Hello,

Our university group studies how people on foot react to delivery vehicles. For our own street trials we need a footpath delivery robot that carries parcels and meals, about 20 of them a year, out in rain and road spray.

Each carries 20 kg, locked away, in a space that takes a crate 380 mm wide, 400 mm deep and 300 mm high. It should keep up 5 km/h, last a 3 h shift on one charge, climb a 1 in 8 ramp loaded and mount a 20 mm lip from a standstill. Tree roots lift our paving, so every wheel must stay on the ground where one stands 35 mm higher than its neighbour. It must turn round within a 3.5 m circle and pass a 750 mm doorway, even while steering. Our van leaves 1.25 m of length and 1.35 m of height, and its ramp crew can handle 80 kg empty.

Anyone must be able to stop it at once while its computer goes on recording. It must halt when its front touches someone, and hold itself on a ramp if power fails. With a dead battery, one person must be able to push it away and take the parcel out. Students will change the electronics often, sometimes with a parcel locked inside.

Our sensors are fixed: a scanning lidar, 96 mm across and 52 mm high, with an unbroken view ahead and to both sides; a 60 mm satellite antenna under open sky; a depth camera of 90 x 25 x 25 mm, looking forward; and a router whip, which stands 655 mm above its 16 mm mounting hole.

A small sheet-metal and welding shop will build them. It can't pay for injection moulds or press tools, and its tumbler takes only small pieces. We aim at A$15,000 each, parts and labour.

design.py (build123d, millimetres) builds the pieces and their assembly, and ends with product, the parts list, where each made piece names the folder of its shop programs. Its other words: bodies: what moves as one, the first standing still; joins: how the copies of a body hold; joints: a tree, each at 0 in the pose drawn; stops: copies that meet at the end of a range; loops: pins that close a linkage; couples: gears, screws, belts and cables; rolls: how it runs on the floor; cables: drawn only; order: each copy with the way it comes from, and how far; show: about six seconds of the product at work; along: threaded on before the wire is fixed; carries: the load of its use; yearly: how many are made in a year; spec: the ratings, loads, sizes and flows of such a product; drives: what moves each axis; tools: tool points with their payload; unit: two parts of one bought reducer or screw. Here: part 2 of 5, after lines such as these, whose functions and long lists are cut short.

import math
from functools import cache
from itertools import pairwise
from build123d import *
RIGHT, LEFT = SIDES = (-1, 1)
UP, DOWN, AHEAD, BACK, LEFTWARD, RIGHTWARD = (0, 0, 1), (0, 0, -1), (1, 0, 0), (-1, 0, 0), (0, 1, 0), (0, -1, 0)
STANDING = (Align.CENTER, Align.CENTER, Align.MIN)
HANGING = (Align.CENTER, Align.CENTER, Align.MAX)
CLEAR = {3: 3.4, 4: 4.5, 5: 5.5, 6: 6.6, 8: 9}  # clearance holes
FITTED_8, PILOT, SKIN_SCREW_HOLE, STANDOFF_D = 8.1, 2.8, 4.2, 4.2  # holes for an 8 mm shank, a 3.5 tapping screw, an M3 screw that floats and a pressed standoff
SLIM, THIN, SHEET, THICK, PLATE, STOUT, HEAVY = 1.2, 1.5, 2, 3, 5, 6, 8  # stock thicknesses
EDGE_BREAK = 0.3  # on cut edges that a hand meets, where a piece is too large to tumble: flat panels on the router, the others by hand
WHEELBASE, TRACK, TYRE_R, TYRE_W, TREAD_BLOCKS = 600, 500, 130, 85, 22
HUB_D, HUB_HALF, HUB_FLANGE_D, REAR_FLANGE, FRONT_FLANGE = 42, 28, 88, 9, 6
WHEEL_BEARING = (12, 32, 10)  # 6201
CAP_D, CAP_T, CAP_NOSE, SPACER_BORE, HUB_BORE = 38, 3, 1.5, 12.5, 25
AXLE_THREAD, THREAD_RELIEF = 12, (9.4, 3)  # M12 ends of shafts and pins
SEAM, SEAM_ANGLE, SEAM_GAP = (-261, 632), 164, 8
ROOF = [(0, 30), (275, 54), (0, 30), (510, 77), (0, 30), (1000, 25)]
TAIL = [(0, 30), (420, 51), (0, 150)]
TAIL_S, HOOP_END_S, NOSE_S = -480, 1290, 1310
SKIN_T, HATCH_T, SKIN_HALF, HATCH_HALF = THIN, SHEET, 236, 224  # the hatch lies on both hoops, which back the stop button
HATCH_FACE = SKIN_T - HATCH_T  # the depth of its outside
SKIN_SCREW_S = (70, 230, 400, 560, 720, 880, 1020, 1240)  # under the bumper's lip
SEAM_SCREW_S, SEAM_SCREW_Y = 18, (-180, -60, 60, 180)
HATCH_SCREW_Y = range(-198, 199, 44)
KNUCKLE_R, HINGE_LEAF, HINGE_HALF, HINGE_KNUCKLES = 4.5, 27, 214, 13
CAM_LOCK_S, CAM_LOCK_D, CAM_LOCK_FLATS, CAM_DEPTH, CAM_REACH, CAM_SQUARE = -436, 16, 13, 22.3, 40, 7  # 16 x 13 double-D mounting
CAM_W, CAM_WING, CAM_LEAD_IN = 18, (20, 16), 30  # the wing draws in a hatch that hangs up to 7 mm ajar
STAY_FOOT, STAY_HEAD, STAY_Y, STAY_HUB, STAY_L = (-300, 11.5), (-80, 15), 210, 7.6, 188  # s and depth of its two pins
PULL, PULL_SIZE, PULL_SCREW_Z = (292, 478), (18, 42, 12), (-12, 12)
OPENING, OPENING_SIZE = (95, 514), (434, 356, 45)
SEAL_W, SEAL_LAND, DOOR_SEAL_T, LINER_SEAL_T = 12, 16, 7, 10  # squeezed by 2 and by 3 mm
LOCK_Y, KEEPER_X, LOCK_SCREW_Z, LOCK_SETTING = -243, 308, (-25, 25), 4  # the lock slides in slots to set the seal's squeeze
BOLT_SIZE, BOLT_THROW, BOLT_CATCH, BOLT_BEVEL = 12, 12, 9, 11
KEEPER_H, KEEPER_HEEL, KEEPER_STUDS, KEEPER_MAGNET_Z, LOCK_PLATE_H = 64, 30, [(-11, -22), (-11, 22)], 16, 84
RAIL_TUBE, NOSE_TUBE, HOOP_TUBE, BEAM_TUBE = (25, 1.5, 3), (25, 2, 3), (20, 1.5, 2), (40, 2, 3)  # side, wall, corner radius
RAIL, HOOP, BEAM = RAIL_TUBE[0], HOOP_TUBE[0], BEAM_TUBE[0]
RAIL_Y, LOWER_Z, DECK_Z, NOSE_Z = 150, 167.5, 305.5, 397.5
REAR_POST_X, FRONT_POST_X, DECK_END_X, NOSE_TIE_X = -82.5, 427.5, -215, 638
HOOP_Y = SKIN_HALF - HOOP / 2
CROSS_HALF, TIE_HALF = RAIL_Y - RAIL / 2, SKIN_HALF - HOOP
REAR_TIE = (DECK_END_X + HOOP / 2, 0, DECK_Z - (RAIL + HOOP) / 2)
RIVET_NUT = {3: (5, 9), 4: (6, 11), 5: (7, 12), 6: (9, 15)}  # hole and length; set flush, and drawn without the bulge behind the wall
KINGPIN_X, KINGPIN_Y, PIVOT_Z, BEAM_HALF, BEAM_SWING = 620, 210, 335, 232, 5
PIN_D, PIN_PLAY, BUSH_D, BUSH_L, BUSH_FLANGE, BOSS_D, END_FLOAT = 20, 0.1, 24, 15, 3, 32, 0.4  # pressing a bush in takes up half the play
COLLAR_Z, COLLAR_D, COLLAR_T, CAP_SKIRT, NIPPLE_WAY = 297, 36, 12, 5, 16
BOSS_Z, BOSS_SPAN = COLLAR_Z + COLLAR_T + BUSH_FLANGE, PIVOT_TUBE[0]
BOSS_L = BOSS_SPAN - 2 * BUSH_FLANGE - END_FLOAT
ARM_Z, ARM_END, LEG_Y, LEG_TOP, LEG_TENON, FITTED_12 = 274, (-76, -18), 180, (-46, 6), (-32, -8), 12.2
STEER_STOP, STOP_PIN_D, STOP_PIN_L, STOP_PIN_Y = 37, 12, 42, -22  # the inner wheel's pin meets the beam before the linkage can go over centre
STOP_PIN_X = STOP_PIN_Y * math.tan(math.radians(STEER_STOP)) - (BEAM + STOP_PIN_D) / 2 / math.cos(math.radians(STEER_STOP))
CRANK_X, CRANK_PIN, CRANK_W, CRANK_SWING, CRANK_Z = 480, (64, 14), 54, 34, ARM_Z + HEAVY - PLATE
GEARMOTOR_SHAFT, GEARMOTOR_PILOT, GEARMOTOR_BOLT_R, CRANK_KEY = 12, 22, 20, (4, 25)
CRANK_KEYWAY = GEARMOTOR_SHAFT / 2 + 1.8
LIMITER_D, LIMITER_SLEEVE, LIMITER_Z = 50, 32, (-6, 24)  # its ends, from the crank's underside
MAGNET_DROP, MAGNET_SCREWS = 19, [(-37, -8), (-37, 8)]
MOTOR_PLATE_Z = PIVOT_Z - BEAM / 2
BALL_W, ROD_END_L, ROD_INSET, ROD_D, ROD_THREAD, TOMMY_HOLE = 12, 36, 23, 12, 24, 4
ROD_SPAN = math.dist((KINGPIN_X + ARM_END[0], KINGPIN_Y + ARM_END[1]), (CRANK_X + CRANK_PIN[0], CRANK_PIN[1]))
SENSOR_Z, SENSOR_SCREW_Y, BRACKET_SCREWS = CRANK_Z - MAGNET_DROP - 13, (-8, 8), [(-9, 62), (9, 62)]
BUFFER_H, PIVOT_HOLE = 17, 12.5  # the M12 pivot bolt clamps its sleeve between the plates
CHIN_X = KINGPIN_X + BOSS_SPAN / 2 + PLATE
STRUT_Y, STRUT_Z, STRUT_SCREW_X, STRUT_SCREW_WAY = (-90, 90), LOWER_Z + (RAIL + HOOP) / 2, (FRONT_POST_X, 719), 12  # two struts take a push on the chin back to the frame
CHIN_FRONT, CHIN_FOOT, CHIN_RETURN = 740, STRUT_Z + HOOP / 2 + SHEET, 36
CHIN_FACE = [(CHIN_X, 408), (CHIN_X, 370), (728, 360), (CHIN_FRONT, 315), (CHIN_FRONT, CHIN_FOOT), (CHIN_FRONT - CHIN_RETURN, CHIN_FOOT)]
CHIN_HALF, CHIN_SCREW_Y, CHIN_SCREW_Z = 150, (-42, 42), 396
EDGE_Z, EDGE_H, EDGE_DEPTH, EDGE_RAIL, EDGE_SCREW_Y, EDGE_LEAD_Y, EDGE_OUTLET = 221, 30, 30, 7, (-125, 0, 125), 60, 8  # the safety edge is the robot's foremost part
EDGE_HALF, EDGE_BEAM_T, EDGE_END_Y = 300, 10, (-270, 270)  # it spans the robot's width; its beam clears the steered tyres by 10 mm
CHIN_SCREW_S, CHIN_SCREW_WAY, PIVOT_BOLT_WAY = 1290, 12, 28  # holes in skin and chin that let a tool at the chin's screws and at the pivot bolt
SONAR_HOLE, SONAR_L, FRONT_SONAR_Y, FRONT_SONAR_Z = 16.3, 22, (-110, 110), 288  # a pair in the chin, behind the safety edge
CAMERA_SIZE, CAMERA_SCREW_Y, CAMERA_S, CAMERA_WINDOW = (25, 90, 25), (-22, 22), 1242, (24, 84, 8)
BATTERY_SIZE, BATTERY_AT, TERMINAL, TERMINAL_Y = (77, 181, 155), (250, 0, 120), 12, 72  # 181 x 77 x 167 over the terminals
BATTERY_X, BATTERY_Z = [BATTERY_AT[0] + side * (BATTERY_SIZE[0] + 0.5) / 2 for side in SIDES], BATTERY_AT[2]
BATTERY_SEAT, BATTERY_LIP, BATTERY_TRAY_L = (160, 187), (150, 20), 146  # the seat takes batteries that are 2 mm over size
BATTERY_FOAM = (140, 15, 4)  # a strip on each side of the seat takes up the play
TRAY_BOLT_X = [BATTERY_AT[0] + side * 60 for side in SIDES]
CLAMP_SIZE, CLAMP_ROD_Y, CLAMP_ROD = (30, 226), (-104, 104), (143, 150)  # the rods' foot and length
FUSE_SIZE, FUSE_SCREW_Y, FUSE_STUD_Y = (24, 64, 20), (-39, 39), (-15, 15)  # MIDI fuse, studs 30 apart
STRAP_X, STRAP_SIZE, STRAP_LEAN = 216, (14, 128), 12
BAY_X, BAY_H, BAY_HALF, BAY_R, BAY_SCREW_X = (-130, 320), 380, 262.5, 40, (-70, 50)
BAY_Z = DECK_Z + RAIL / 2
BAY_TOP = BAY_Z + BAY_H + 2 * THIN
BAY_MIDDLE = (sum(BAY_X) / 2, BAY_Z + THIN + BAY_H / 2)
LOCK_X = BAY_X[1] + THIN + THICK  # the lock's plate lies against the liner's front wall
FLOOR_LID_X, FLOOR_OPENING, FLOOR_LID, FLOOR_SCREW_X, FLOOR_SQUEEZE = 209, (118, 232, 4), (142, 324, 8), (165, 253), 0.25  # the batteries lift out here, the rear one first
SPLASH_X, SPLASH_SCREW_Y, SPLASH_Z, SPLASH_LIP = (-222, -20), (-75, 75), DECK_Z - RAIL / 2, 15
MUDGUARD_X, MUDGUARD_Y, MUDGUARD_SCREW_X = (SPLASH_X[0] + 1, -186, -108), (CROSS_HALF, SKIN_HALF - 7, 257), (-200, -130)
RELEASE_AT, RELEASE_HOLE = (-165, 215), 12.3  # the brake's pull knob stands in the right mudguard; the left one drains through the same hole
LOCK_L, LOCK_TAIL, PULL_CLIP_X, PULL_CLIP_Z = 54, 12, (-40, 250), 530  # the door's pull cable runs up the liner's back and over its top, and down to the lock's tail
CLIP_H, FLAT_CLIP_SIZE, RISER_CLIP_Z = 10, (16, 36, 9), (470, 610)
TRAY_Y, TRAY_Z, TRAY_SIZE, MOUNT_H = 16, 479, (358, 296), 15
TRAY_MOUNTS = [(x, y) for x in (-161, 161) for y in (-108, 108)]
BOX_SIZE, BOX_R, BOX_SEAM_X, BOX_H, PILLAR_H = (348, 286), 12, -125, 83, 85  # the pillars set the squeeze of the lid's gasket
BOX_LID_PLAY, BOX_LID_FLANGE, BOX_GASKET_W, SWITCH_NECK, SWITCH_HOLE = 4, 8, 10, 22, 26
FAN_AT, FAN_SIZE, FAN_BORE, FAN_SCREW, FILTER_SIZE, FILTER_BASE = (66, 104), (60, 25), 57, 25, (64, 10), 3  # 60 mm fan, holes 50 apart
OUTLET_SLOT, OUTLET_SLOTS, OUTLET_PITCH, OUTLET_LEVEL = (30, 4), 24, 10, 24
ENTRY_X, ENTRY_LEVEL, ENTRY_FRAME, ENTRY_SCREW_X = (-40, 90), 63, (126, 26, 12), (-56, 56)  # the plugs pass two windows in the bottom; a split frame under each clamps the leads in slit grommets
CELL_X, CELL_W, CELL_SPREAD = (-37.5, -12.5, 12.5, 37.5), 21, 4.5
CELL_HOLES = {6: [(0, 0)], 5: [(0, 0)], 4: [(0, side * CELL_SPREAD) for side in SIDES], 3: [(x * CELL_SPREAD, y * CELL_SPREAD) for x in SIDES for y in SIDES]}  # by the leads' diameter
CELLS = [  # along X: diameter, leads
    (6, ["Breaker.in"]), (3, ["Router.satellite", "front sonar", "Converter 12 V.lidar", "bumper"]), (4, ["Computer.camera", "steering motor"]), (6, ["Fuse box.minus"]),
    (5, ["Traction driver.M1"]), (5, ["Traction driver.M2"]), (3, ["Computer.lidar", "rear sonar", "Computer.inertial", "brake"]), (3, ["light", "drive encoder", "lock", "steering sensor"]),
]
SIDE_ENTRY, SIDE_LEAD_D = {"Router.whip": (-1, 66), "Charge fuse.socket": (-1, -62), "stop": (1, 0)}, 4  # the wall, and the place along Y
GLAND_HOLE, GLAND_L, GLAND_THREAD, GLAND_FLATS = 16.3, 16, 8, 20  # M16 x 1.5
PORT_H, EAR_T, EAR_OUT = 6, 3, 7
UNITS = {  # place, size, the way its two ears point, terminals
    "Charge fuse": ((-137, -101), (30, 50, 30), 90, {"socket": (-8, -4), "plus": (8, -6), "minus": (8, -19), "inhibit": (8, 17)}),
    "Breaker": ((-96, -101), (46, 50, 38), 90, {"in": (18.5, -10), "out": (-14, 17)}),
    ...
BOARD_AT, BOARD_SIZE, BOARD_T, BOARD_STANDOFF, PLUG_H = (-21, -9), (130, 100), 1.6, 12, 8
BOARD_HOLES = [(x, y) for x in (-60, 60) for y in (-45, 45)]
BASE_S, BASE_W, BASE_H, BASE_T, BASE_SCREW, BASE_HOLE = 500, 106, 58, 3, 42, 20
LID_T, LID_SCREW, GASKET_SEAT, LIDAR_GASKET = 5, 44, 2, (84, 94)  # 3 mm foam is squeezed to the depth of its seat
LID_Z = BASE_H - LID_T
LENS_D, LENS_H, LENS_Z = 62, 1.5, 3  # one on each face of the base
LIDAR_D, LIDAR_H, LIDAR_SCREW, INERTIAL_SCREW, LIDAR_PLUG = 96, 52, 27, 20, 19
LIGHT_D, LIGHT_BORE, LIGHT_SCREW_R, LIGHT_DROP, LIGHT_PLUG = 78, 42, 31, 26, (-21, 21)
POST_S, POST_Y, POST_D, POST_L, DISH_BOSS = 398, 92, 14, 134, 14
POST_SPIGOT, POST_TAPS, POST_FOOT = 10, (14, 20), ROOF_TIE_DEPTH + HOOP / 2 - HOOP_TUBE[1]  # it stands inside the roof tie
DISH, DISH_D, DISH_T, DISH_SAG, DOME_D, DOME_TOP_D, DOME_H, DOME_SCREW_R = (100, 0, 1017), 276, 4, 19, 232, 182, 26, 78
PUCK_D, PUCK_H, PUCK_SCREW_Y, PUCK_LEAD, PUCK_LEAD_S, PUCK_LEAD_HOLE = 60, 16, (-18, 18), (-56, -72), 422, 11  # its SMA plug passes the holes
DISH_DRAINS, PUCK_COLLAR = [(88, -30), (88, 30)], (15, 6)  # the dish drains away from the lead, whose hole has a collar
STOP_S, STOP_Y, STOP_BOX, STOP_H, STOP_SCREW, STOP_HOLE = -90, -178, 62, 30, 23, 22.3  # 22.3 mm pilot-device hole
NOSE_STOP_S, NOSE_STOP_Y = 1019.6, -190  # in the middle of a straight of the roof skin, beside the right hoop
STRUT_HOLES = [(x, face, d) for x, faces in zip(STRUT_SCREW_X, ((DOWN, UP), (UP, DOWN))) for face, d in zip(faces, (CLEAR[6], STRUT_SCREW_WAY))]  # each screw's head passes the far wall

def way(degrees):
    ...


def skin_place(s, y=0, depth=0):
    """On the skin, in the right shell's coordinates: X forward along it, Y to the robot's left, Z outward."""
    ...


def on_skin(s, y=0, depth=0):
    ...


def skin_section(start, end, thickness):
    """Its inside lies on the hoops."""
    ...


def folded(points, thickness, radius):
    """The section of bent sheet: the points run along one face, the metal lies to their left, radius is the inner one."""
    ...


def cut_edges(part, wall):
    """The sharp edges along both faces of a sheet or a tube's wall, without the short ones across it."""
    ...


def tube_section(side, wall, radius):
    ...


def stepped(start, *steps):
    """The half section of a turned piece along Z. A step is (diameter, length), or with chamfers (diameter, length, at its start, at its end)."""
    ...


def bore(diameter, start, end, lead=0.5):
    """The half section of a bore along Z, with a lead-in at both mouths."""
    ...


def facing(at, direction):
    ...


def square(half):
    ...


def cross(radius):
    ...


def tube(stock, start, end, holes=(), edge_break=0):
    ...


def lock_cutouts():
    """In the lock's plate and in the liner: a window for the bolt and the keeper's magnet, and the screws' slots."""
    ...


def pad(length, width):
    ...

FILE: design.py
# ---------------------------------------------------------------- Front axle and steering


def threaded_end(length):
    """Steps of an M12 end: its relief, then the thread."""
    return THREAD_RELIEF, (AXLE_THREAD, length - THREAD_RELIEF[1], 0, 1.2)


def make_stub_axle():
    leg = LEG_Y + HEAVY - TRACK / 2
    with BuildPart() as axle:
        revolve(stepped(leg - HEAVY - 20, (AXLE_THREAD, 19, 1.2, 0), THREAD_RELIEF, (AXLE_THREAD, HEAVY - 2), (28, -leg - HUB_HALF - 3, 0.5, 3), (17, 3), (WHEEL_BEARING[0] - 0.02, 2 * HUB_HALF - 1), *threaded_end(23)), Axis.Z)
    return axle.part


def make_knuckle_top():
    """X forward, Y outboard, about the kingpin."""
    inner = LEG_Y - KINGPIN_Y - HEAVY
    with BuildPart() as top:
        with BuildSketch() as outline:
            Polygon((ARM_END[0] - 12, ARM_END[1] - 12), (LEG_TOP[0] - 8, inner), (20, inner), (20, 20), (-14, 20), (ARM_END[0] - 12, ARM_END[1] + 10), align=None)
            fillet(outline.vertices(), 10)
        extrude(amount=HEAVY)
        Hole((PIN_D + 0.3) / 2)
        with Locations((STOP_PIN_X, STOP_PIN_Y)):
            Hole(FITTED_12 / 2)
        with Locations((sum(LEG_TENON) / 2, LEG_Y + HEAVY / 2 - KINGPIN_Y)):
            Box(LEG_TENON[1] - LEG_TENON[0] + 0.3, HEAVY + 0.3, 2 * HEAVY, mode=Mode.SUBTRACT)  # for the leg's tenon
        with Locations(ARM_END):
            Hole(FITTED_8 / 2)
    return top.part


def make_knuckle_leg():
    """X forward, Y up, about the stub axle."""
    trail, top = KINGPIN_X - WHEELBASE, ARM_Z - TYRE_R
    with BuildPart() as leg:
        with BuildSketch() as outline:
            Polygon((-19, -19), (19, -19), (LEG_TOP[1] + trail, top), (LEG_TOP[0] + trail, top), align=None)
            fillet(outline.vertices().group_by(Axis.Y)[0], 16)
            with Locations((LEG_TENON[0] + trail, top)):
                Rectangle(LEG_TENON[1] - LEG_TENON[0], HEAVY, align=Align.MIN)
        extrude(amount=HEAVY)
        Hole(FITTED_12 / 2)
    return leg.part


def make_kingpin():
    """Stands on the knuckle's top at z = 0."""
    with BuildPart() as pin:
        revolve(stepped(-HEAVY - 5, (PIN_D, HEAVY + 5, 1, 0), (28, COLLAR_Z - ARM_Z - HEAVY, 0, 0.5), (PIN_D - PIN_PLAY, COLLAR_T + BOSS_SPAN, 0, 1), *threaded_end(20)), Axis.Z)
    return pin.part


def make_steering_stop():
    with BuildPart() as pin:
        Cylinder(STOP_PIN_D / 2, HEAVY + STOP_PIN_L, align=STANDING)
    return pin.part


def make_pivot_sleeve():
    """Clamped between the pivot plates; the beam's bushes run on it."""
    with BuildPart() as sleeve:
        revolve(stepped(0, (PIN_D - PIN_PLAY, BOSS_SPAN, 0.5, 0.5)), Axis.Z)
        Hole(FITTED_12 / 2)
    return sleeve.part


def make_thrust_collar():
    with BuildPart() as collar:
        revolve(stepped(0, (COLLAR_D, COLLAR_T, 1, 1)), Axis.Z)
        revolve(bore(PIN_D + 0.1, 0, COLLAR_T), Axis.Z, mode=Mode.SUBTRACT)
    return collar.part


def make_kingpin_cap():
    """Its skirt hangs over the upper bush and the boss, and sheds the tyre's spray."""
    with BuildPart() as cap:
        revolve(stepped(-CAP_SKIRT, (CAP_D, CAP_SKIRT + CAP_T, 0, 1)), Axis.Z)
        Cylinder(BOSS_D / 2 + 0.5, CAP_SKIRT, align=HANGING, mode=Mode.SUBTRACT)
        Hole(SPACER_BORE / 2)
    return cap.part


def nipple_seat():
    return facing((BOSS_D / 2 - 0.1, 0, BOSS_L / 2), AHEAD)


def make_boss():
    with BuildPart() as boss:
        revolve(stepped(0, (BOSS_D - 0.2, BOSS_L, 0.5, 0.5)), Axis.Z)
        revolve(bore(BUSH_D, 0, BOSS_L), Axis.Z, mode=Mode.SUBTRACT)
        with Locations(nipple_seat()):
            Hole(6 / 2, BOSS_D / 2)
    return boss.part


def make_grease_nipple():
    with BuildPart() as nipple:
        add(hexagon(4, 3))
        revolve(stepped(-5.2, (6, 5.2, 0.6, 0), (4.8, 6), (6.5, 4.5, 0.8, 1.8)), Axis.Z)
    return nipple.part


def make_bush():
    """Its flange bears at z = 0. A nipple fills the room between a pair with grease."""
    with BuildPart() as bush:
        revolve(stepped(-BUSH_L, (BUSH_D + 0.05, BUSH_L, 0.5, 0), (30, BUSH_FLANGE, 0, 0.3)), Axis.Z)
        revolve(bore(PIN_D, -BUSH_L, BUSH_FLANGE, 0.3), Axis.Z, mode=Mode.SUBTRACT)
    return bush.part


def make_beam():
    with BuildPart() as beam:
        extrude(Plane.YZ * tube_section(*BEAM_TUBE), amount=BEAM_HALF, both=True)
        chamfer(cut_edges(beam.part, BEAM_TUBE[1]), EDGE_BREAK)
        with Locations((-KINGPIN_Y, 0), (KINGPIN_Y, 0), Rot(90, 0, 0)):
            Hole(BOSS_D / 2)
        with Locations(facing((0, 0, -BEAM / 2), DOWN)):
            Hole(NIPPLE_WAY / 2, 2 * BEAM_TUBE[1])
    return beam.part


def gearmotor_screws():
    return [way(45 + 90 * k) * GEARMOTOR_BOLT_R for k in range(4)]


def make_motor_plate():
    reach = KINGPIN_X - CRANK_X + BEAM / 2 - 6
    with BuildPart() as plate:
        with BuildSketch() as outline:
            Polygon((-27, -30), (reach, -36), (reach, 36), (40, 36), (20, 70), (-27, 70), align=None)
            fillet(outline.vertices(), 6)
        extrude(amount=PLATE)
        Hole((GEARMOTOR_PILOT + 0.3) / 2)
        with Locations(*gearmotor_screws()):
            Hole(CLEAR[5] / 2)
        with Locations(*BRACKET_SCREWS):
            Hole(4 / 2)
        with Locations((KINGPIN_X - CRANK_X, 0)):
            Hole(NIPPLE_WAY / 2)
    return plate.part


def make_gearmotor():
    with BuildPart() as case:
        revolve(stepped(-3, (GEARMOTOR_PILOT, 3, 0.5, 0), (52, 12), (50, 58), (52, 10), (48, 78), (44, 8, 0, 2)), Axis.Z)
        Hole((GEARMOTOR_SHAFT + 0.06) / 2, 20)
        with Locations(*gearmotor_screws()):
            Hole(5 / 2, 10)
        with Locations((-24, 0, 148)):
            Box(14, 14, 14)  # plug
    return case.part


def make_gearmotor_shaft():
    """About the crank's underside, with the keyway toward +X; the screw in its end draws the limiter up to its shoulder."""
    (key_w, key_l), (low, high), face = CRANK_KEY, LIMITER_Z, MOTOR_PLATE_Z - CRANK_Z
    with BuildPart() as shaft:
        revolve(stepped(low + 0.5, (GEARMOTOR_SHAFT - 0.02, high - low - 0.5, 0.5, 0), (16, face - high - 3.2), (GEARMOTOR_SHAFT - 0.02, 23)), Axis.Z)
        with BuildSketch(Plane.YZ.offset(GEARMOTOR_SHAFT / 2 - 2.5)):
            with Locations((0, (low + high) / 2)):
                SlotOverall(key_l, key_w, rotation=90)
        extrude(amount=key_w, mode=Mode.SUBTRACT)
        with Locations(facing((0, 0, low + 0.5), DOWN)):
            Hole(4 / 2, 11)
    return shaft.part


def make_limiter_hub():
    """The crank lies on the lining of its flange, at z = 0."""
    low, high = LIMITER_Z
    with BuildPart() as hub:
        revolve(stepped(low, (LIMITER_D, -low, 1, 0), (LIMITER_SLEEVE, high, 0, 1)), Axis.Z)
        revolve(bore(GEARMOTOR_SHAFT, low, high), Axis.Z, mode=Mode.SUBTRACT)
        with Locations((0, 0, low)):
            Box(CRANK_KEYWAY, CRANK_KEY[0], high - low, align=(Align.MIN, Align.CENTER, Align.MIN), mode=Mode.SUBTRACT)  # DIN 6885 keyway
    return hub.part


def make_limiter_nut():
    """With its disc springs, pressure ring and lining in one"""
    with BuildPart() as pack:
        revolve(stepped(0, (LIMITER_D, 5), (LIMITER_D - 3, 4), (LIMITER_D - 6, 7, 0, 1)), Axis.Z)
        Hole(LIMITER_SLEEVE / 2)
    return pack.part


def make_steering_crank():
    """The arm points to -X. It slips between the limiter's linings when a wheel strikes a kerb."""
    reach, spread = CRANK_PIN
    with BuildPart() as crank:
        with BuildSketch() as outline:
            Rectangle(reach + 12, CRANK_W, align=(Align.MAX, Align.CENTER))
            fillet(outline.vertices().group_by(Axis.X)[0], 10)
            Circle(CRANK_W / 2)
        extrude(amount=PLATE)
        Hole((LIMITER_SLEEVE + 0.2) / 2)
        with Locations(*[(-reach, side * spread) for side in SIDES]):
            Hole(FITTED_8 / 2)
        with Locations(*MAGNET_SCREWS):
            Hole(4 / 2)
    return crank.part


def make_magnet_arm():
    """Hangs from the crank and holds the magnet on the axis, so that the sensor reads the wheels' true angle after a slip."""
    x, spread = MAGNET_SCREWS[1]
    with BuildPart() as arm:
        with BuildSketch(Plane.XY.offset(-MAGNET_DROP)):
            with Locations((x, 0)):
                SlotCenterToCenter(2 * spread, 14, rotation=90)
        extrude(amount=MAGNET_DROP)
        with BuildSketch(Plane.XY.offset(-MAGNET_DROP)):
            SlotCenterPoint((x / 2, 0), (0, 0), 12)
        extrude(amount=6)
        with Locations(*MAGNET_SCREWS):
            Hole(CLEAR[4] / 2)
        with Locations(facing((0, 0, -MAGNET_DROP), DOWN)):
            Hole(6.2 / 2, 3)
    return arm.part


def make_tie_rod():
    length = ROD_SPAN - 2 * ROD_INSET
    with BuildPart() as rod:
        revolve(stepped(-length / 2, (8, ROD_THREAD - 2, 1, 0), (6.2, 2), (ROD_D, length - 2 * ROD_THREAD, 1, 1), (6.2, 2), (8, ROD_THREAD - 2, 0, 1)), Axis.Z)
        with Locations(Rot(90, 0, 0)):
            Hole(TOMMY_HOLE / 2)  # a tommy bar holds it while the jam nuts are tightened
    return rod.part


def make_rod_end():
    """The shank points to +X."""
    with BuildPart() as eye:
        Cylinder(12, 8)
        with BuildSketch(Plane.YZ.offset(11)):
            Circle(4)
        with BuildSketch(Plane.YZ.offset(16)):
            Circle(6.25)
        loft()
        with BuildSketch(Plane.YZ.offset(16)):
            Circle(6.25)
        extrude(amount=ROD_END_L - 16)
        Sphere(8.03, mode=Mode.SUBTRACT)
        with Locations(facing((ROD_END_L, 0, 0), AHEAD)):
            Hole(8 / 2, 17)
    return eye.part


def make_rod_end_ball():
    with BuildPart() as ball:
        Sphere(8)
        Box(20, 20, BALL_W, mode=Mode.INTERSECT)
        Hole(8.05 / 2)
    return ball.part


def make_sensor_bracket():
    """About the steering shaft, with the sensor's seat at z = 0."""
    top = MOTOR_PLATE_Z - PLATE - SENSOR_Z - SHEET
    with BuildPart() as bracket:
        extrude(Plane.YZ * folded([(-16, -SHEET), (48, -SHEET), (48, top), (72, top)], SHEET, SHEET), amount=17, both=True)
        with Locations(*[(0, y) for y in SENSOR_SCREW_Y]):
            Hole(CLEAR[3] / 2)
        with Locations(*BRACKET_SCREWS):
            Hole(CLEAR[4] / 2)
    return bracket.part


def make_angle_sensor():
    with BuildPart() as sensor:
        with BuildSketch():
            RectangleRounded(26, 26, 3)
        extrude(amount=11.5)
        with Locations((-15, 0, 5)):
            Box(8, 10, 8)  # plug
        with Locations(*[(0, y) for y in SENSOR_SCREW_Y]):
            Hole(3 / 2, 6)
    return sensor.part


def make_buffer():
    with BuildPart() as buffer:
        revolve(stepped(-BUFFER_H, (20, BUFFER_H, 3, 0), (5, 8)), Axis.Z)
    return buffer.part


def make_chin(edge_break=EDGE_BREAK):
    """Screwed to the pivot plate above and to the struts below; its return flange stiffens it behind the safety edge's beam."""
    top, foot = map(Vector, CHIN_FACE[2:4])
    run, bolt = foot - top, top + (foot - top) * (PIVOT_Z - top.Y) / (foot.Y - top.Y)
    with BuildPart() as chin:
        extrude(Plane.XZ * folded(CHIN_FACE, SHEET, 2 * SHEET), amount=CHIN_HALF, both=True)
        if edge_break:
            chamfer(cut_edges(chin.part, SHEET), edge_break)
        with Locations(*[facing((CHIN_X, y, CHIN_SCREW_Z), AHEAD) for y in CHIN_SCREW_Y]):
            Hole(CLEAR[5] / 2, SHEET)
        with Locations(facing((bolt.X, 0, bolt.Y), (run.Y, 0, -run.X))):
            Hole(PIVOT_BOLT_WAY / 2, 2 * SHEET)
        with Locations(*[facing((foot.X, y, FRONT_SONAR_Z), BACK) for y in FRONT_SONAR_Y]):
            Hole(SONAR_HOLE / 2, 2 * SHEET)
        with Locations(*[facing((foot.X, y, EDGE_Z), BACK) for y in EDGE_SCREW_Y]):
            Hole(CLEAR[4] / 2, 2 * SHEET)
        with Locations(facing((foot.X, EDGE_LEAD_Y, EDGE_Z), BACK)):
            Hole(CLEAR[EDGE_OUTLET] / 2, 2 * SHEET)
        with Locations(*[(STRUT_SCREW_X[1], y, CHIN_FOOT) for y in STRUT_Y]):
            Hole(RIVET_NUT[6][0] / 2, 2 * SHEET)
    return chin.part


def make_chin_strut():
    return tube(HOOP_TUBE, STRUT_SCREW_X[0] - 15, STRUT_SCREW_X[1] + 15, STRUT_HOLES, EDGE_BREAK)


def make_edge_beam():
    """Carries the safety edge past the chin, ahead of the tyres; the rail lies on it at x = 0."""
    with BuildPart() as beam:
        Box(EDGE_BEAM_T, 2 * EDGE_HALF, EDGE_H, align=(Align.MAX, Align.CENTER, Align.CENTER))
        chamfer(beam.edges(), 1)
        with Locations(*[facing((0, y, 0), BACK) for y in EDGE_SCREW_Y + EDGE_END_Y]):
            Hole(CLEAR[4] / 2)
        with Locations(facing((0, EDGE_LEAD_Y, 0), BACK)):
            Hole(CLEAR[EDGE_OUTLET] / 2)
    return beam.part


def make_edge_rail():
    """Its back lies on the beam at x = 0; its slot nuts are drawn as tapped holes"""
    with BuildPart() as rail:
        Box(EDGE_RAIL, 2 * EDGE_HALF, EDGE_H, align=(Align.MIN, Align.CENTER, Align.CENTER))
        with Locations(*[facing((0, y, 0), BACK) for y in EDGE_SCREW_Y + EDGE_END_Y]):
            Hole(4 / 2)
        with Locations(facing((0, EDGE_LEAD_Y, 0), BACK)):
            Hole(EDGE_OUTLET / 2)
    return rail.part


def make_safety_edge():
    """A hollow rubber profile with shut ends. Its contact chain opens at a touch, and it gives 15 mm more."""
    with BuildPart() as edge:
        for wall, mode in ((0, Mode.ADD), (2.5, Mode.SUBTRACT)):
            with BuildSketch(Plane.XZ) as section:
                with Locations((EDGE_RAIL + wall, 0)):
                    Rectangle(EDGE_DEPTH - EDGE_RAIL - 2 * wall, EDGE_H - 2 * wall, align=(Align.MIN, Align.CENTER))
                fillet(section.vertices().group_by(Axis.X)[-1], 13 - wall)
            extrude(amount=EDGE_HALF - wall, both=True, mode=mode)
        with Locations(facing((EDGE_RAIL, EDGE_LEAD_Y, 0), BACK)):
            Cylinder(EDGE_OUTLET / 2, EDGE_BEAM_T + 2 * EDGE_RAIL, align=STANDING)  # the lead's outlet
    return edge.part


def make_sonar():
    """Its flange bears at z = 0."""
    with BuildPart() as sonar:
        revolve(stepped(-SONAR_L, (13, SONAR_L - 13), (16, 13), (21, 3, 0, 1)), Axis.Z)
    return sonar.part


def make_camera():
    depth, width, height = CAMERA_SIZE
    with BuildPart() as camera:
        with BuildSketch(Plane.YZ.offset(6)):
            with Locations((0, height / 2)):
                RectangleRounded(width, height, 8)
        extrude(amount=-depth)
        with Locations(*[facing((6, y, height / 2), AHEAD) for y in (-28, 0, 28)]):
            CounterSinkHole(4, 6, 3)  # lenses
        with Locations(*[(0, y) for y in CAMERA_SCREW_Y]):
            Hole(4 / 2, 7)
        with Locations((4 - depth, -36, height / 2)):
            Box(8, 12, 8)  # plug
    return camera.part


# ---------------------------------------------------------------- Batteries, cargo bay and electronics


def make_battery():
    with BuildPart() as battery:
        with BuildSketch():
            RectangleRounded(*BATTERY_SIZE[:2], 4)
        extrude(amount=BATTERY_SIZE[2])
        fillet(battery.edges().group_by(Axis.Z)[0], 3)
        with Locations(*[(0, side * TERMINAL_Y, BATTERY_SIZE[2]) for side in SIDES]):
            Box(TERMINAL, TERMINAL, TERMINAL, align=STANDING)
    return battery.part


def make_battery_tray(edge_break=EDGE_BREAK):
    """A hat with a lip at each end, about the middle of the batteries' seat."""
    flange, edge = LOWER_Z - RAIL / 2 - SHEET - BATTERY_Z, RAIL_Y + RAIL / 2
    (end, web), (lip_w, lip_h) = (size / 2 + SHEET for size in BATTERY_SEAT), BATTERY_LIP
    with BuildPart() as tray:
        extrude(Plane.YZ * folded([(-edge, flange), (-web, flange), (-web, -SHEET), (web, -SHEET), (web, flange), (edge, flange)], SHEET, SHEET), amount=BATTERY_TRAY_L / 2, both=True)
        extrude(Plane.XZ * folded([(-end, lip_h), (-end, -SHEET), (end, -SHEET), (end, lip_h)], SHEET, SHEET), amount=lip_w / 2, both=True)
        if edge_break:
            chamfer(cut_edges(tray.part, SHEET), edge_break)
        with Locations(*[(x - BATTERY_AT[0], side * RAIL_Y) for x in TRAY_BOLT_X for side in SIDES], *[(0, y) for y in CLAMP_ROD_Y]):
            Hole(CLEAR[6] / 2)
    return tray.part


def make_battery_clamp():
    """A bar along the joint between the batteries; it bears on its pad at z = 0."""
    with BuildPart() as clamp:
        with BuildSketch():
            RectangleRounded(*CLAMP_SIZE, 5)
        extrude(amount=PLATE)
        with Locations(*[(0, y) for y in CLAMP_ROD_Y]):
            Hole(CLEAR[6] / 2)
        with Locations(*[(0, y) for y in FUSE_SCREW_Y]):
            Hole(3 / 2)
    return clamp.part


def make_battery_fuse():
    width, length, height = FUSE_SIZE
    with BuildPart() as holder:
        with BuildSketch():
            RectangleRounded(width, length, 4)
        extrude(amount=height)
        with BuildSketch():
            SlotCenterToCenter(FUSE_SCREW_Y[1] - FUSE_SCREW_Y[0], 12, rotation=90)
        extrude(amount=EAR_T)
        with Locations(*[(0, y) for y in FUSE_SCREW_Y]):
            Hole(CLEAR[3] / 2)
    return holder.part


def make_battery_pad():
    return pad(CLAMP_SIZE[0] - 2, BATTERY_SIZE[1] - 10)


def make_battery_foam():
    with BuildPart() as strip:
        Box(*BATTERY_FOAM, align=STANDING)
    return strip.part

def make_static_strap():
    width, length = STRAP_SIZE
    with BuildPart() as strap:
        with BuildSketch():
            with Locations((0, 9)):
                RectangleRounded(width, length, 3, align=(Align.CENTER, Align.MAX))
        extrude(amount=THICK)
        Hole(CLEAR[5] / 2)
    return strap.part


def splash_screws():
    return [(x, y) for x in (REAR_TIE[0], REAR_POST_X) for y in SPLASH_SCREW_Y]


def make_splash_plate():
    with BuildPart() as plate:
        extrude(Plane.XZ * folded([(SPLASH_X[0], 0), (SPLASH_X[1], 0), (SPLASH_X[1], -SPLASH_LIP)], THIN, THIN), amount=CROSS_HALF - 4, both=True)
        with Locations(*splash_screws()):
            Hole(CLEAR[5] / 2)
    return plate.part


def make_mudguard():
    """Lies on a deck rail, and keeps the rear tyre's spray off the electronics."""
    (rear, step, front), (inner, hoop, outer) = MUDGUARD_X, MUDGUARD_Y
    with BuildPart() as guard:
        with BuildSketch() as outline:
            Polygon((rear, inner), (front, inner), (front, outer), (step, outer), (step, hoop), (rear, hoop), align=None)
            fillet(outline.vertices(), 4)
        extrude(amount=THIN)
        with Locations(*[(x, RAIL_Y) for x in MUDGUARD_SCREW_X]):
            Hole(CLEAR[5] / 2)
        with Locations(RELEASE_AT):
            Hole(RELEASE_HOLE / 2)
    return guard.part


def cable_clip(cable, mouth=2.4):
    """Stuck on at z = 0; the cable runs along X, and snaps in through the ring's mouth."""
    with BuildPart() as clip:
        Box(19, 19, THIN, align=STANDING)
        Box(5, 3, CLIP_H, align=STANDING)
        with Locations(facing((0, 0, CLIP_H), AHEAD)):
            Cylinder(cable / 2 + 1.2, 5)
            Hole(cable / 2)
        with Locations((0, 0, CLIP_H)):
            Box(5, mouth, cable, align=STANDING, mode=Mode.SUBTRACT)
    return clip.part


def make_flat_clip():
    length, width, height = FLAT_CLIP_SIZE
    with BuildPart() as clip:
        Box(length, width, height, align=STANDING)
        with Locations((0, 0, height / 2)):
            Box(length, width - 5, height - 4, mode=Mode.SUBTRACT)
    return clip.part


def grommet(inside, hole, sheet):
    """The sheet lies under z = 0."""
    with BuildPart() as rubber:
        revolve(stepped(-sheet - 1.5, (hole + 1.6, 1.5, 1, 0), (hole, sheet), (hole + 4, 1.5, 0, 0.7)), Axis.Z)
        Hole(inside / 2)
    return rubber.part


def make_cargo_liner():
    (rear, front), middle, top = (BAY_X[0] - THIN, BAY_X[1] + THIN), BAY_MIDDLE[0], BAY_TOP
    with BuildPart() as liner:
        section = folded([(middle - 0.25, top), (rear, top), (rear, BAY_Z), (front, BAY_Z), (front, top), (middle + 0.25, top)], THIN, BAY_R)
        extrude(Plane.XZ * section, amount=BAY_HALF, both=True)
        with Locations(*[(x, side * RAIL_Y, BAY_Z) for x in BAY_SCREW_X + FLOOR_SCREW_X for side in SIDES], *[facing((rear, TRAY_Y - x, TRAY_Z + y), BACK) for x, y in TRAY_MOUNTS]):
            Hole(CLEAR[5] / 2, 2 * THIN)
        with BuildSketch(Plane.XY.offset(BAY_Z)):
            with Locations((FLOOR_LID_X, 0)):
                RectangleRounded(*FLOOR_OPENING)
        extrude(amount=2 * THIN, mode=Mode.SUBTRACT)
        extrude(Plane.YZ.offset(front).shift_origin((front, LOCK_Y, PULL[1])) * lock_cutouts(), amount=2 * THIN, both=True, mode=Mode.SUBTRACT)
    return liner.part


def floor_cover(thickness, opening=None):
    with BuildPart() as cover:
        with BuildSketch():
            RectangleRounded(*FLOOR_LID)
            if opening:
                RectangleRounded(*opening, mode=Mode.SUBTRACT)
        extrude(amount=thickness)
        with Locations(*[(x - FLOOR_LID_X, side * RAIL_Y) for x in FLOOR_SCREW_X for side in SIDES]):
            Hole(CLEAR[5] / 2)
    return cover.part


def make_floor_lid():
    return floor_cover(THIN)


def make_floor_gasket():
    return floor_cover(THIN, FLOOR_OPENING)


def seal(length, height, radius, thickness):
    """Foam strip laid in a frame, about its middle line."""
    with BuildPart() as strip:
        with BuildSketch():
            RectangleRounded(length + SEAL_W, height + SEAL_W, radius + SEAL_W / 2)
            RectangleRounded(length - SEAL_W, height - SEAL_W, radius - SEAL_W / 2, mode=Mode.SUBTRACT)
        extrude(amount=thickness)
    return strip.part


def make_liner_seal():
    return seal(BAY_X[1] - BAY_X[0] + THIN, BAY_H + THIN, BAY_R, LINER_SEAL_T)


def make_door_seal():
    length, height, radius = OPENING_SIZE
    return seal(length + SEAL_LAND, height + SEAL_LAND, radius + SEAL_LAND / 2, DOOR_SEAL_T)


def make_lock():
    """On its plate at x = 0; the bolt comes out toward -X. A reed switch in its face finds the keeper's magnet; a cable in its tail draws the bolt without the motor."""
    with BuildPart() as lock:
        Box(LOCK_L, 26, 28, align=(Align.MIN, Align.CENTER, Align.CENTER))
        Box(6, 26, KEEPER_H, align=(Align.MIN, Align.CENTER, Align.CENTER))
        Box(2 * (30 + BOLT_THROW), BOLT_SIZE + 0.2, BOLT_SIZE + 0.2, mode=Mode.SUBTRACT)
        with Locations(*[facing((0, 0, z), BACK) for z in LOCK_SCREW_Z]):
            Hole(4 / 2, 6)
        with Locations((15 + BOLT_THROW / 2, 0, 0)):
            Box(14 + BOLT_THROW, 16, 16, mode=Mode.SUBTRACT)
        with Locations((44, 0, -17)):
            Box(10, 10, 8)  # plug
        with Locations(facing((LOCK_L, 0, 0), AHEAD)):
            Cylinder(4.5, LOCK_TAIL, align=STANDING)  # the abutment of the cable's sheath
    return lock.part


def make_lock_bolt():
    tip, half = KEEPER_X - BOLT_CATCH - LOCK_X, BOLT_SIZE / 2
    with BuildPart() as bolt:
        with BuildSketch():
            Polygon((tip, half), (tip, half - 1), (tip + BOLT_BEVEL, -half), (30, -half), (30, half), align=None)  # the keeper lands on the bevel, so the door slams shut
        extrude(amount=half, both=True)
        with Locations((15, 0, 0)):
            Box(14, 15, 15)
    return bolt.part


def ears(name):
    """The two screws of a unit, about its middle."""
    _, (width, height, _), angle, _ = UNITS[name]
    return [way(angle) * side * ((height if angle else width) / 2 + EAR_OUT) for side in SIDES]


def tray_screws():
    return [Vector(UNITS[name][0]) + ear for name in UNITS for ear in ears(name)]


def make_electronics_tray():
    with BuildPart() as tray:
        with BuildSketch():
            RectangleRounded(*TRAY_SIZE, 10)
        extrude(amount=-THICK)
        with Locations(*TRAY_MOUNTS):
            Hole(CLEAR[5] / 2)
        with Locations(*tray_screws()):
            Hole(3 / 2)
        with Locations(*[Vector(BOARD_AT) + Vector(hole) for hole in BOARD_HOLES]):
            Hole(STANDOFF_D / 2)
    return tray.part


def in_bottom(x, level=ENTRY_LEVEL):
    """On the outside of the box's bottom wall: Y away from the tray, Z outward."""
    return Pos(x, -BOX_SIZE[1] / 2, level) * Rot(90, 0, 0)


def entry_cells():
    """Each grommet of the entry frames: place, diameter, leads."""
    return [(in_bottom(x), *cell) for x, cell in zip([frame + along for frame in ENTRY_X for along in CELL_X], CELLS)]


def gland_places():
    return {name: Location(Plane((side * BOX_SIZE[0] / 2, y, ENTRY_LEVEL), LEFTWARD, (side, 0, 0))) for name, (side, y) in SIDE_ENTRY.items()}


def make_box_wall():
    """Welded on the tray all round."""
    x, y = (size / 2 for size in BOX_SIZE)
    with BuildPart() as wall:
        extrude(folded([(BOX_SEAM_X + 0.25, -y), (x, -y), (x, y), (-x, y), (-x, -y), (BOX_SEAM_X - 0.25, -y)], SLIM, BOX_R), amount=BOX_H, dir=UP)
        with BuildSketch(*[Plane(in_bottom(along)) for along in ENTRY_X]):
            RectangleRounded(CELL_X[-1] - CELL_X[0] + CELL_W, CELL_W, 2)
            with Locations(*[(along, 0) for along in ENTRY_SCREW_X]):
                Circle(CLEAR[4] / 2)
        with BuildSketch(Plane(in_bottom(TRAY_Y, OUTLET_LEVEL))):
            with GridLocations(OUTLET_PITCH, 0, OUTLET_SLOTS, 1):
                SlotOverall(*OUTLET_SLOT, rotation=90)  # over the splash plate
        extrude(amount=-2 * SLIM, mode=Mode.SUBTRACT)
        with Locations(*gland_places().values()):
            Hole(GLAND_HOLE / 2, 2 * SLIM)
    return wall.part


def make_entry_frame():
    """Its gasket bears at z = 0. Its two halves are drawn screwed together"""
    length, width, height = ENTRY_FRAME
    with BuildPart() as frame:
        with BuildSketch():
            RectangleRounded(length, width, 4)
            with Locations(*[(x, 0) for x in CELL_X]):
                Rectangle(CELL_W, CELL_W, mode=Mode.SUBTRACT)
        extrude(amount=height)
        with Locations(*[(x, 0) for x in ENTRY_SCREW_X]):
            Hole(4 / 2, height - 2)
    return frame.part


def entry_grommet(diameter):
    """As the frame squeezes it round its leads."""
    with BuildPart() as insert:
        Box(CELL_W, CELL_W, ENTRY_FRAME[2], align=STANDING)
        with Locations(*CELL_HOLES[diameter]):
            Hole(diameter / 2)
    return insert.part


def make_gland(cable):
    """Its seal bears at z = 0; it is drawn tightened on its lead."""
    with BuildPart() as gland:
        add(hexagon(16, 6, GLAND_FLATS))
        revolve(stepped(-GLAND_THREAD, (16, GLAND_THREAD, 1, 0), (18, GLAND_L, 0, 3)), Axis.Z)
        Hole(cable / 2)
    return gland.part


def make_fan():
    """Its inlet side lies at z = 0; frame, struts and hub are one and the blades are left out"""
    side, depth = FAN_SIZE
    with BuildPart() as fan:
        with BuildSketch():
            RectangleRounded(side, side, 4)
        extrude(amount=-depth)
        Hole(FAN_BORE / 2)
        with Locations((0, 0, -depth)):
            Cylinder(14, depth - 3, align=STANDING)
            for angle in (0, 90):
                Box(side - 1, 3, 3, rotation=(0, 0, angle), align=STANDING)
        with Locations(*square(FAN_SCREW)):
            Hole(CLEAR[4] / 2)
    return fan.part


def make_air_filter():
    """Its louvres shed drips; the mat behind them is left out"""
    side, depth = FILTER_SIZE
    with BuildPart() as guard:
        with BuildSketch():
            RectangleRounded(side, side, 5)
        extrude(amount=depth)
        Cylinder(FAN_BORE / 2, depth - 3, align=STANDING, mode=Mode.SUBTRACT)
        with Locations((0, 0, depth - 1.5)):
            with GridLocations(0, 7, 1, 7):
                Box(40, 4, 7, rotation=(30, 0, 0), mode=Mode.SUBTRACT)
        with Locations(*[(x, y, depth) for x, y in square(FAN_SCREW)]):
            CounterBoreHole(CLEAR[4] / 2, 4.3, depth - FILTER_BASE)
    return guard.part


def make_box_lid():
    """It bears on the pillars at z = 0."""
    x, y = (size / 2 + BOX_LID_PLAY for size in BOX_SIZE)
    with BuildPart() as lid:
        for plane, half, length in ((Plane.XZ, x, y), (Plane.YZ, y, x)):
            extrude(plane * folded([(-half, -BOX_LID_FLANGE), (-half, 0), (half, 0), (half, -BOX_LID_FLANGE)], SLIM, SLIM), amount=length - 3, both=True)
        with Locations(*TRAY_MOUNTS):
            Hole(CLEAR[5] / 2)
        with Locations(UNITS["Main switch"][0]):
            Hole(SWITCH_HOLE / 2)
        with Locations(FAN_AT):
            Hole(FAN_BORE / 2)
            with Locations(*square(FAN_SCREW)):
                Hole(CLEAR[4] / 2)
    return lid.part


def make_box_gasket():
    with BuildPart() as gasket:
        with BuildSketch():
            for out, mode in ((2, Mode.ADD), (2 - BOX_GASKET_W, Mode.SUBTRACT)):
                RectangleRounded(BOX_SIZE[0] + 2 * out, BOX_SIZE[1] + 2 * out, BOX_R + SLIM + out, mode=mode)
        extrude(amount=THICK)
    return gasket.part


def make_pillar():
    with BuildPart() as pillar:
        with BuildSketch():
            RegularPolygon(HEX[5] / 2, 6, major_radius=False)
        extrude(amount=PILLAR_H)
        revolve(stepped(-9, (5, 9, 0.5, 0)), Axis.Z)
        with Locations((0, 0, PILLAR_H)):
            Hole(5 / 2, 10)
    return pillar.part


def make_tray_mount():
    with BuildPart() as mount:
        revolve(stepped(0, (20, 2), (17, MOUNT_H - 4), (20, 2)), Axis.Z)
        with Locations((0, 0, 0), (0, 0, MOUNT_H)):
            Hole(5 / 2, 7.2)
    return mount.part


def tray_unit(name, fins=0, knob=None, neck=0):
    """A bought unit with two ears; fins cool it, a knob works it, on a neck if it stands out through the box's lid. Each terminal or plug is a plain post"""
    _, (width, height, depth), angle, ports = UNITS[name]
    with BuildPart() as unit:
        with BuildSketch():
            RectangleRounded(width, height, 4)
        extrude(amount=depth)
        with BuildSketch():
            SlotCenterToCenter(2 * ears(name)[0].length, 12, rotation=angle)
        extrude(amount=EAR_T)
        with Locations(*ears(name)):
            Hole(CLEAR[3] / 2)
        with Locations((0, 0, depth)):
            if fins:
                with GridLocations(6, 0, fins, 1):
                    Box(3, height - 34, depth / 2, mode=Mode.SUBTRACT)
            if neck:
                Cylinder(SWITCH_NECK / 2, neck - depth, align=STANDING)
            if knob:
                with Locations((0, 0, max(neck - depth, 0))):
                    Box(*knob, align=STANDING)
            with Locations(*ports.values()):
                Cylinder(4, PORT_H, align=STANDING)
    return unit.part


def make_control_board():
    with BuildPart() as board:
        with BuildSketch():
            RectangleRounded(*BOARD_SIZE, 3)
        extrude(amount=BOARD_T)
        with Locations(*BOARD_HOLES):
            Hole(3.2 / 2)
    return board.part


def make_charge_socket():
    """Its flange bears at z = 0; it is drawn with its cap shut."""
    with BuildPart() as socket:
        revolve(stepped(-30, (14, 8), (20, 12), (22, 10), (32, 3), (29, 5, 0, 2)), Axis.Z)
    return socket.part


# ---------------------------------------------------------------- Skin and hatch


def skin_screws():
    return [(s, side * HOOP_Y) for s in SKIN_SCREW_S for side in SIDES] + [(SEAM_SCREW_S, y) for y in SEAM_SCREW_Y]


def skin_holes():
    """(s, y, diameter) for the sensor head's screws and leads, for a driver at the chin's screws, and for the nose's stop button."""
    return [*((BASE_S + s, y, 4) for s, y in square(BASE_SCREW)), *((POST_S, side * POST_Y, POST_SPIGOT + 1) for side in SIDES), (BASE_S, 0, BASE_HOLE), (PUCK_LEAD_S, PUCK_LEAD[1], PUCK_LEAD_HOLE),
            *((CHIN_SCREW_S, y, CHIN_SCREW_WAY) for y in CHIN_SCREW_Y), (NOSE_STOP_S, NOSE_STOP_Y, STOP_HOLE)]


def hatch_holes():
    return [*((STOP_S + s, STOP_Y + y, 4) for s, y in square(STOP_SCREW)), (STOP_S, STOP_Y, 36)]  # the last lets a spanner at the switch's nut


def double_d(play=0):
    with BuildSketch() as section:
        Circle((CAM_LOCK_D + play) / 2)
        Rectangle(2 * CAM_LOCK_D, CAM_LOCK_FLATS + play, mode=Mode.INTERSECT)
    return section.sketch


def rolled_panel(start, end, half, thickness, holes, screws, window, edge_break):
    """Without its edge break it is the shape that the laser cuts."""
    with BuildPart() as panel:
        extrude(skin_section(start, end, thickness), amount=half, both=True)
        extrude(window, amount=2 * thickness, both=True, mode=Mode.SUBTRACT)
        if edge_break:
            chamfer(cut_edges(panel.part, thickness), edge_break)
        for s, y, diameter in [*holes, *((s, y, SKIN_SCREW_HOLE) for s, y in screws)]:
            with Locations(skin_place(s, y, SKIN_T - thickness)):
                Hole(diameter / 2, 2 * thickness)
    return panel.part


def make_roof_skin(edge_break=EDGE_BREAK):
    with BuildSketch(skin_place(CAMERA_S)) as window:
        RectangleRounded(*CAMERA_WINDOW)
    return rolled_panel(SEAM_GAP, NOSE_S, SKIN_HALF, SKIN_T, skin_holes(), skin_screws(), window.sketch, edge_break)


def make_hatch(edge_break=EDGE_BREAK):
    return rolled_panel(TAIL_S, -SEAM_GAP, HATCH_HALF, HATCH_T, hatch_holes(), [(-SEAM_SCREW_S, y) for y in HATCH_SCREW_Y], skin_place(CAM_LOCK_S) * double_d(0.2), edge_break)


def hinge_leaf(sense):
    """Half of the continuous hinge, about its pin along Y; the fixed leaf (sense 1) has the pin and the 90 degree stops."""
    pitch = 2 * HINGE_HALF / HINGE_KNUCKLES
    with BuildPart() as leaf:
        with Locations((sense * (HINGE_LEAF + KNUCKLE_R + 0.3) / 2, 0, -SKIN_T)):
            Box(HINGE_LEAF - KNUCKLE_R - 0.3, 2 * HINGE_HALF, THIN, align=HANGING)
        with GridLocations(0, 2 * pitch, 1, (HINGE_KNUCKLES + sense) // 2):
            Cylinder(KNUCKLE_R, pitch - 0.4, rotation=(90, 0, 0))
            with Locations((sense * 3, 0, -SKIN_T)):
                Box(6, pitch - 0.4, THIN, align=HANGING)
            if sense > 0:
                with Locations((-SKIN_T / 2, 0, 3)):
                    Box(SKIN_T, pitch - 0.4, 3.5, align=STANDING)
        Cylinder(2 if sense > 0 else 2.05, 2 * HINGE_HALF - 1, rotation=(90, 0, 0), mode=Mode.ADD if sense > 0 else Mode.SUBTRACT)
        with Locations(*[(sense * SEAM_SCREW_S, y) for y in (SEAM_SCREW_Y if sense > 0 else HATCH_SCREW_Y)]):
            Hole((CLEAR[3] if sense > 0 else RIVET_NUT[3][0]) / 2)
    return leaf.part


def make_fixed_leaf():
    return hinge_leaf(1)


def make_moving_leaf():
    return hinge_leaf(-1)


def make_stay_tube():
    """From the pin on the hoop along X; Z is across the robot, from the stay's middle plane toward the hoop."""
    with BuildPart() as stay:
        Box(STAY_L, 14, 6, align=(Align.MIN, Align.CENTER, Align.CENTER))
        with Locations((0, 0, TIE_HALF - STAY_Y - 0.2)):
            Cylinder(7, STAY_HUB, align=HANGING)
        with Locations((STAY_L, 0)):
            Box(2 * (STAY_L - 12), 11.2, 3.2, mode=Mode.SUBTRACT)
        with Locations((0, 0, TIE_HALF - STAY_Y - 0.2 - STAY_HUB)):
            Cylinder(7, 5, align=HANGING, mode=Mode.SUBTRACT)
        Hole(6.1 / 2)
    return stay.part


def make_stay_rod():
    """From the pin on the hatch along -X."""
    with BuildPart() as rod:
        Box(STAY_L, 11, 3, align=(Align.MAX, Align.CENTER, Align.CENTER))
        with Locations((0, 0, -1)):
            Cylinder(6, 10)
        Hole(5 / 2)
    return rod.part


def make_stay_bracket():
    """About its pin, with Z outward; its foot follows the hatch."""
    depth, inside = STAY_HEAD[1], TAIL[1][0] - SKIN_T
    with BuildPart() as bracket:
        with BuildSketch(Plane.XZ) as lug:
            Polygon((-20, depth), (-7, -8), (7, -8), (20, depth), align=None)
            fillet(lug.vertices().group_by(Axis.Y)[0], 6)
        extrude(amount=STAY_HUB / 2, both=True)
        with Locations((0, 0, depth)):
            Box(50, 30, 7, align=HANGING)
        with Locations((0, 0, depth - TAIL[1][0])):
            Cylinder(inside, 40, rotation=(90, 0, 0), mode=Mode.INTERSECT)
        with Locations(Rot(90, 0, 0)):
            Hole(6.3 / 2)
    return bracket.part


def make_cam_lock():
    with BuildPart() as lock:
        revolve(stepped(0, (22, 2, 0, 1)), Axis.Z)
        extrude(double_d(), amount=0.3 - CAM_DEPTH)
        Hole(11.1 / 2)
        with Locations((0, 0, 2)):
            Hole(14 / 2, 1.5)
    return lock.part


def make_cam_lock_barrel():
    with BuildPart() as barrel:
        revolve(stepped(-CAM_DEPTH, (11, CAM_DEPTH + 0.6), (13.8, 1.4)), Axis.Z)
        with Locations((0, 0, -CAM_DEPTH)):
            Box(CAM_SQUARE, CAM_SQUARE, THICK - 0.2, align=HANGING)
            Hole(4 / 2, 8)
        with Locations((0, 0, 2)):
            Box(8, 1.6, 16, mode=Mode.SUBTRACT)  # key slot
    return barrel.part


def make_cam():
    """Its face bears on the sill tie at z = 0; the wing leads as it is turned shut."""
    wing_l, wing_w = CAM_WING
    knee = Vector(CAM_W / 2 + 2, -THICK)
    with BuildPart() as cam:
        with BuildSketch() as outline:
            with Locations((CAM_W / 2, 0)):
                Rectangle(CAM_REACH + CAM_W / 2, CAM_W, align=(Align.MAX, Align.CENTER))
            fillet(outline.vertices().group_by(Axis.X)[-1], 5)
            Rectangle(CAM_SQUARE + 0.2, CAM_SQUARE + 0.2, mode=Mode.SUBTRACT)
        extrude(amount=-THICK)
        extrude(Plane.YZ.offset(-CAM_REACH) * folded([(0, -THICK), knee, knee + way(-CAM_LEAD_IN) * wing_w], THICK, THICK), amount=wing_l, dir=AHEAD)
    return cam.part


def make_stop_housing():
    """Its foot follows the hatch."""
    with BuildPart() as housing:
        with BuildSketch(Plane.XY.offset(STOP_H)):
            RectangleRounded(STOP_BOX, STOP_BOX, 7)
        extrude(amount=-STOP_H - 4)
        fillet(housing.edges().group_by(Axis.Z)[-1], 3)
        with BuildSketch(Plane.XY.offset(STOP_H - 3)):
            RectangleRounded(STOP_BOX - 6, STOP_BOX - 6, 4)
            with Locations(*square(STOP_SCREW + 2)):
                RectangleRounded(14, 14, 4, mode=Mode.SUBTRACT)
        extrude(amount=-STOP_H - 4, mode=Mode.SUBTRACT)
        with Locations((0, 0, -TAIL[1][0])):
            Cylinder(TAIL[1][0] - HATCH_FACE, 2 * STOP_BOX, rotation=(90, 0, 0), mode=Mode.SUBTRACT)
        Hole(STOP_HOLE / 2)
        with Locations(*[skin_place(STOP_S).inverse() * skin_place(STOP_S + s, y) for s, y in square(STOP_SCREW)]):
            Hole(PILOT / 2, 13)
    return housing.part


def make_stop_switch():
    with BuildPart() as switch:
        revolve(stepped(-38, (21, 24), (22, 14), (30, 10, 0, 1)), Axis.Z)
        with Locations((0, 0, 10)):
            Hole(14 / 2, 8)
    return switch.part


def make_stop_mushroom():
    with BuildPart() as mushroom:
        revolve(stepped(2, (14, 13), (40, 20)), Axis.Z)
        fillet(mushroom.edges().group_by(Axis.Z)[-1], 13)
        fillet(mushroom.edges().filter_by(GeomType.CIRCLE).sort_by_distance((20, 0, 15))[0], 4)
    return mushroom.part


# ---------------------------------------------------------------- Sensor head and antenna


def base_opening(inset):
    """What the base's wall and its four corner columns leave free."""
    with BuildSketch() as opening:
        RectangleRounded(BASE_W - 2 * inset, BASE_W - 2 * inset, 10 - inset)
        with Locations(*square(BASE_SCREW + 4)):
            RectangleRounded(18, 18, 5, mode=Mode.SUBTRACT)
    return opening.sketch


def make_sensor_base():
    """A translucent box that is lit from inside; its foot follows the roof."""
    seat, roof_r = LID_Z - GASKET_SEAT, ROOF[3][0]
    with BuildPart() as base:
        with BuildSketch(Plane.XY.offset(LID_Z)):
            RectangleRounded(BASE_W, BASE_W, 10)
        extrude(amount=-BASE_H)
        with Locations(*[facing((x, y, LENS_Z), (x, y, 0)) for x, y in cross(BASE_W / 2)]):
            Cone(LENS_D / 2, LENS_D / 2 - 2 * LENS_H, LENS_H, align=STANDING)
        with BuildSketch(Plane.XY.offset(seat)):
            RectangleRounded(BASE_W - 4, BASE_W - 4, 8)
        extrude(amount=GASKET_SEAT, mode=Mode.SUBTRACT)
        extrude(Plane.XY.offset(seat) * base_opening(7), amount=-BASE_T, mode=Mode.SUBTRACT)
        extrude(Plane.XY.offset(seat - BASE_T) * base_opening(BASE_T), amount=-BASE_H, mode=Mode.SUBTRACT)
        with Locations((0, 0, -roof_r)):
            Cylinder(roof_r, 2 * BASE_W, rotation=(90, 0, 0), mode=Mode.SUBTRACT)
        with Locations(*[(x, y, seat) for x, y in square(LID_SCREW)], *[skin_place(BASE_S).inverse() * skin_place(BASE_S + s, y) for s, y in square(BASE_SCREW)]):
            Hole(PILOT / 2, 13)
    return base.part


def make_sensor_lid():
    """Comes off from outside with the lidar, the inertial unit and the light board on it."""
    with BuildPart() as lid:
        with BuildSketch():
            RectangleRounded(BASE_W, BASE_W, 10)
        extrude(amount=LID_T)
        fillet(lid.edges().group_by(Axis.Z)[-1], 2)
        with BuildSketch(Plane.XY.offset(LID_T)):
            Circle(LIDAR_GASKET[1] / 2 + 0.3)
            Circle(LIDAR_GASKET[0] / 2 - 0.3, mode=Mode.SUBTRACT)
        extrude(amount=-GASKET_SEAT, mode=Mode.SUBTRACT)
        for places, drop in ((cross(LIGHT_SCREW_R), LIGHT_DROP), ([(0, side * INERTIAL_SCREW) for side in SIDES], 8)):
            with Locations(*[(x, y, -drop) for x, y in places]):
                Cylinder(3.6, drop, align=STANDING)
                Hole(2.3 / 2, 9)
        with Locations(*square(LIDAR_SCREW)):
            Hole(CLEAR[3] / 2)
        with Locations(*square(LID_SCREW)):
            Hole(4 / 2)
        with Locations((LIDAR_PLUG, 0)):
            Hole(12 / 2)
    return lid.part


def make_lid_gasket():
    with BuildPart() as gasket:
        with BuildSketch():
            RectangleRounded(BASE_W - 4.6, BASE_W - 4.6, 7.7)
            add(base_opening(7), mode=Mode.SUBTRACT)
        extrude(amount=THICK)
        with Locations(*square(LID_SCREW)):
            Hole(4 / 2)
    return gasket.part


def make_lidar_gasket():
    return ring(*LIDAR_GASKET, THICK)


def make_post_gasket():
    return ring(POST_SPIGOT - 0.3, 2 * POST_SPIGOT, THICK)  # stretched on to the spigot


def make_light_board():
    with BuildPart() as board:
        Cylinder(LIGHT_D / 2, BOARD_T, align=STANDING)
        Hole(LIGHT_BORE / 2)
        with Locations(*cross(LIGHT_SCREW_R)):
            Hole(3.2 / 2)
    return board.part


def make_inertial_unit():
    with BuildPart() as unit:
        with BuildSketch():
            RectangleRounded(22, 30, 2)
        extrude(amount=10)
        with BuildSketch():
            SlotCenterToCenter(2 * INERTIAL_SCREW, 8, rotation=90)
        extrude(amount=SHEET)
        with Locations(*[(0, side * INERTIAL_SCREW) for side in SIDES]):
            Hole(3.2 / 2)
        with Locations((0, 0, 10)):
            Cylinder(4, 4, align=STANDING)  # plug
    return unit.part


def make_lidar():
    with BuildPart() as lidar:
        revolve(stepped(0, (LIDAR_D, 16, 0, 3), (LIDAR_D - 22, 20), (LIDAR_D - 16, LIDAR_H - 36, 1, 4)), Axis.Z)
        with Locations(*square(LIDAR_SCREW)):
            Hole(3 / 2, 7)
        with Locations((LIDAR_PLUG, 0)):
            Cylinder(5, 6, align=HANGING)  # plug
    return lidar.part


def make_sensor_post():
    """The skin's outer face is at z = 0."""
    with BuildPart() as post:
        revolve(stepped(-POST_FOOT, (POST_SPIGOT, POST_FOOT + GASKET_SEAT, 0.5, 0), (POST_D, POST_L - GASKET_SEAT, 0, 0.5)), Axis.Z)
        for z, depth in zip((-POST_FOOT, POST_L), POST_TAPS):
            with Locations((0, 0, z)):
                Hole(6 / 2, depth)
                Hole(5 / 2, depth + 4)
    return post.part


def post_tops():
    """Where the posts meet the dish, about its middle."""
    return [Pos(DISH).inverse() * on_skin(POST_S, side * POST_Y, -POST_L) for side in SIDES]


def make_sensor_dish():
    r, flat = DISH_D / 2, DOME_SCREW_R + 20
    with BuildPart() as dish:
        with BuildSketch(Plane.XZ) as section:
            Polygon((0, -DISH_SAG), (flat + 3, -DISH_SAG), (DOME_D / 2 + 6, -DISH_T - 1), (r, -DISH_T), (r, 0), (DOME_D / 2 - 3, 0), (flat + 2, 3 - DISH_SAG), (0, 3 - DISH_SAG), align=None)
            fillet(section.vertices().group_by(Axis.X)[-1], 1.5)
        revolve(axis=Axis.Z)
        with BuildSketch():
            for top in post_tops():
                ear = Vector(top.position.X, top.position.Y)
                SlotCenterPoint(ear * 0.9, ear, 14)
        extrude(amount=-11)
        with Locations(*post_tops()):
            Cylinder(10, DISH_BOSS, align=STANDING)
            Cylinder(10, 10, align=HANGING, mode=Mode.SUBTRACT)
            Hole(CLEAR[6] / 2, 16)
        with Locations(*cross(DOME_SCREW_R), *DISH_DRAINS):
            Hole(4 / 2)
        with Locations(*[(0, y) for y in PUCK_SCREW_Y]):
            Hole(CLEAR[4] / 2)
        with Locations((*PUCK_LEAD, 3 - DISH_SAG)):
            Cylinder(PUCK_COLLAR[0] / 2, PUCK_COLLAR[1], align=STANDING)
            Hole(PUCK_LEAD_HOLE / 2)
    return dish.part
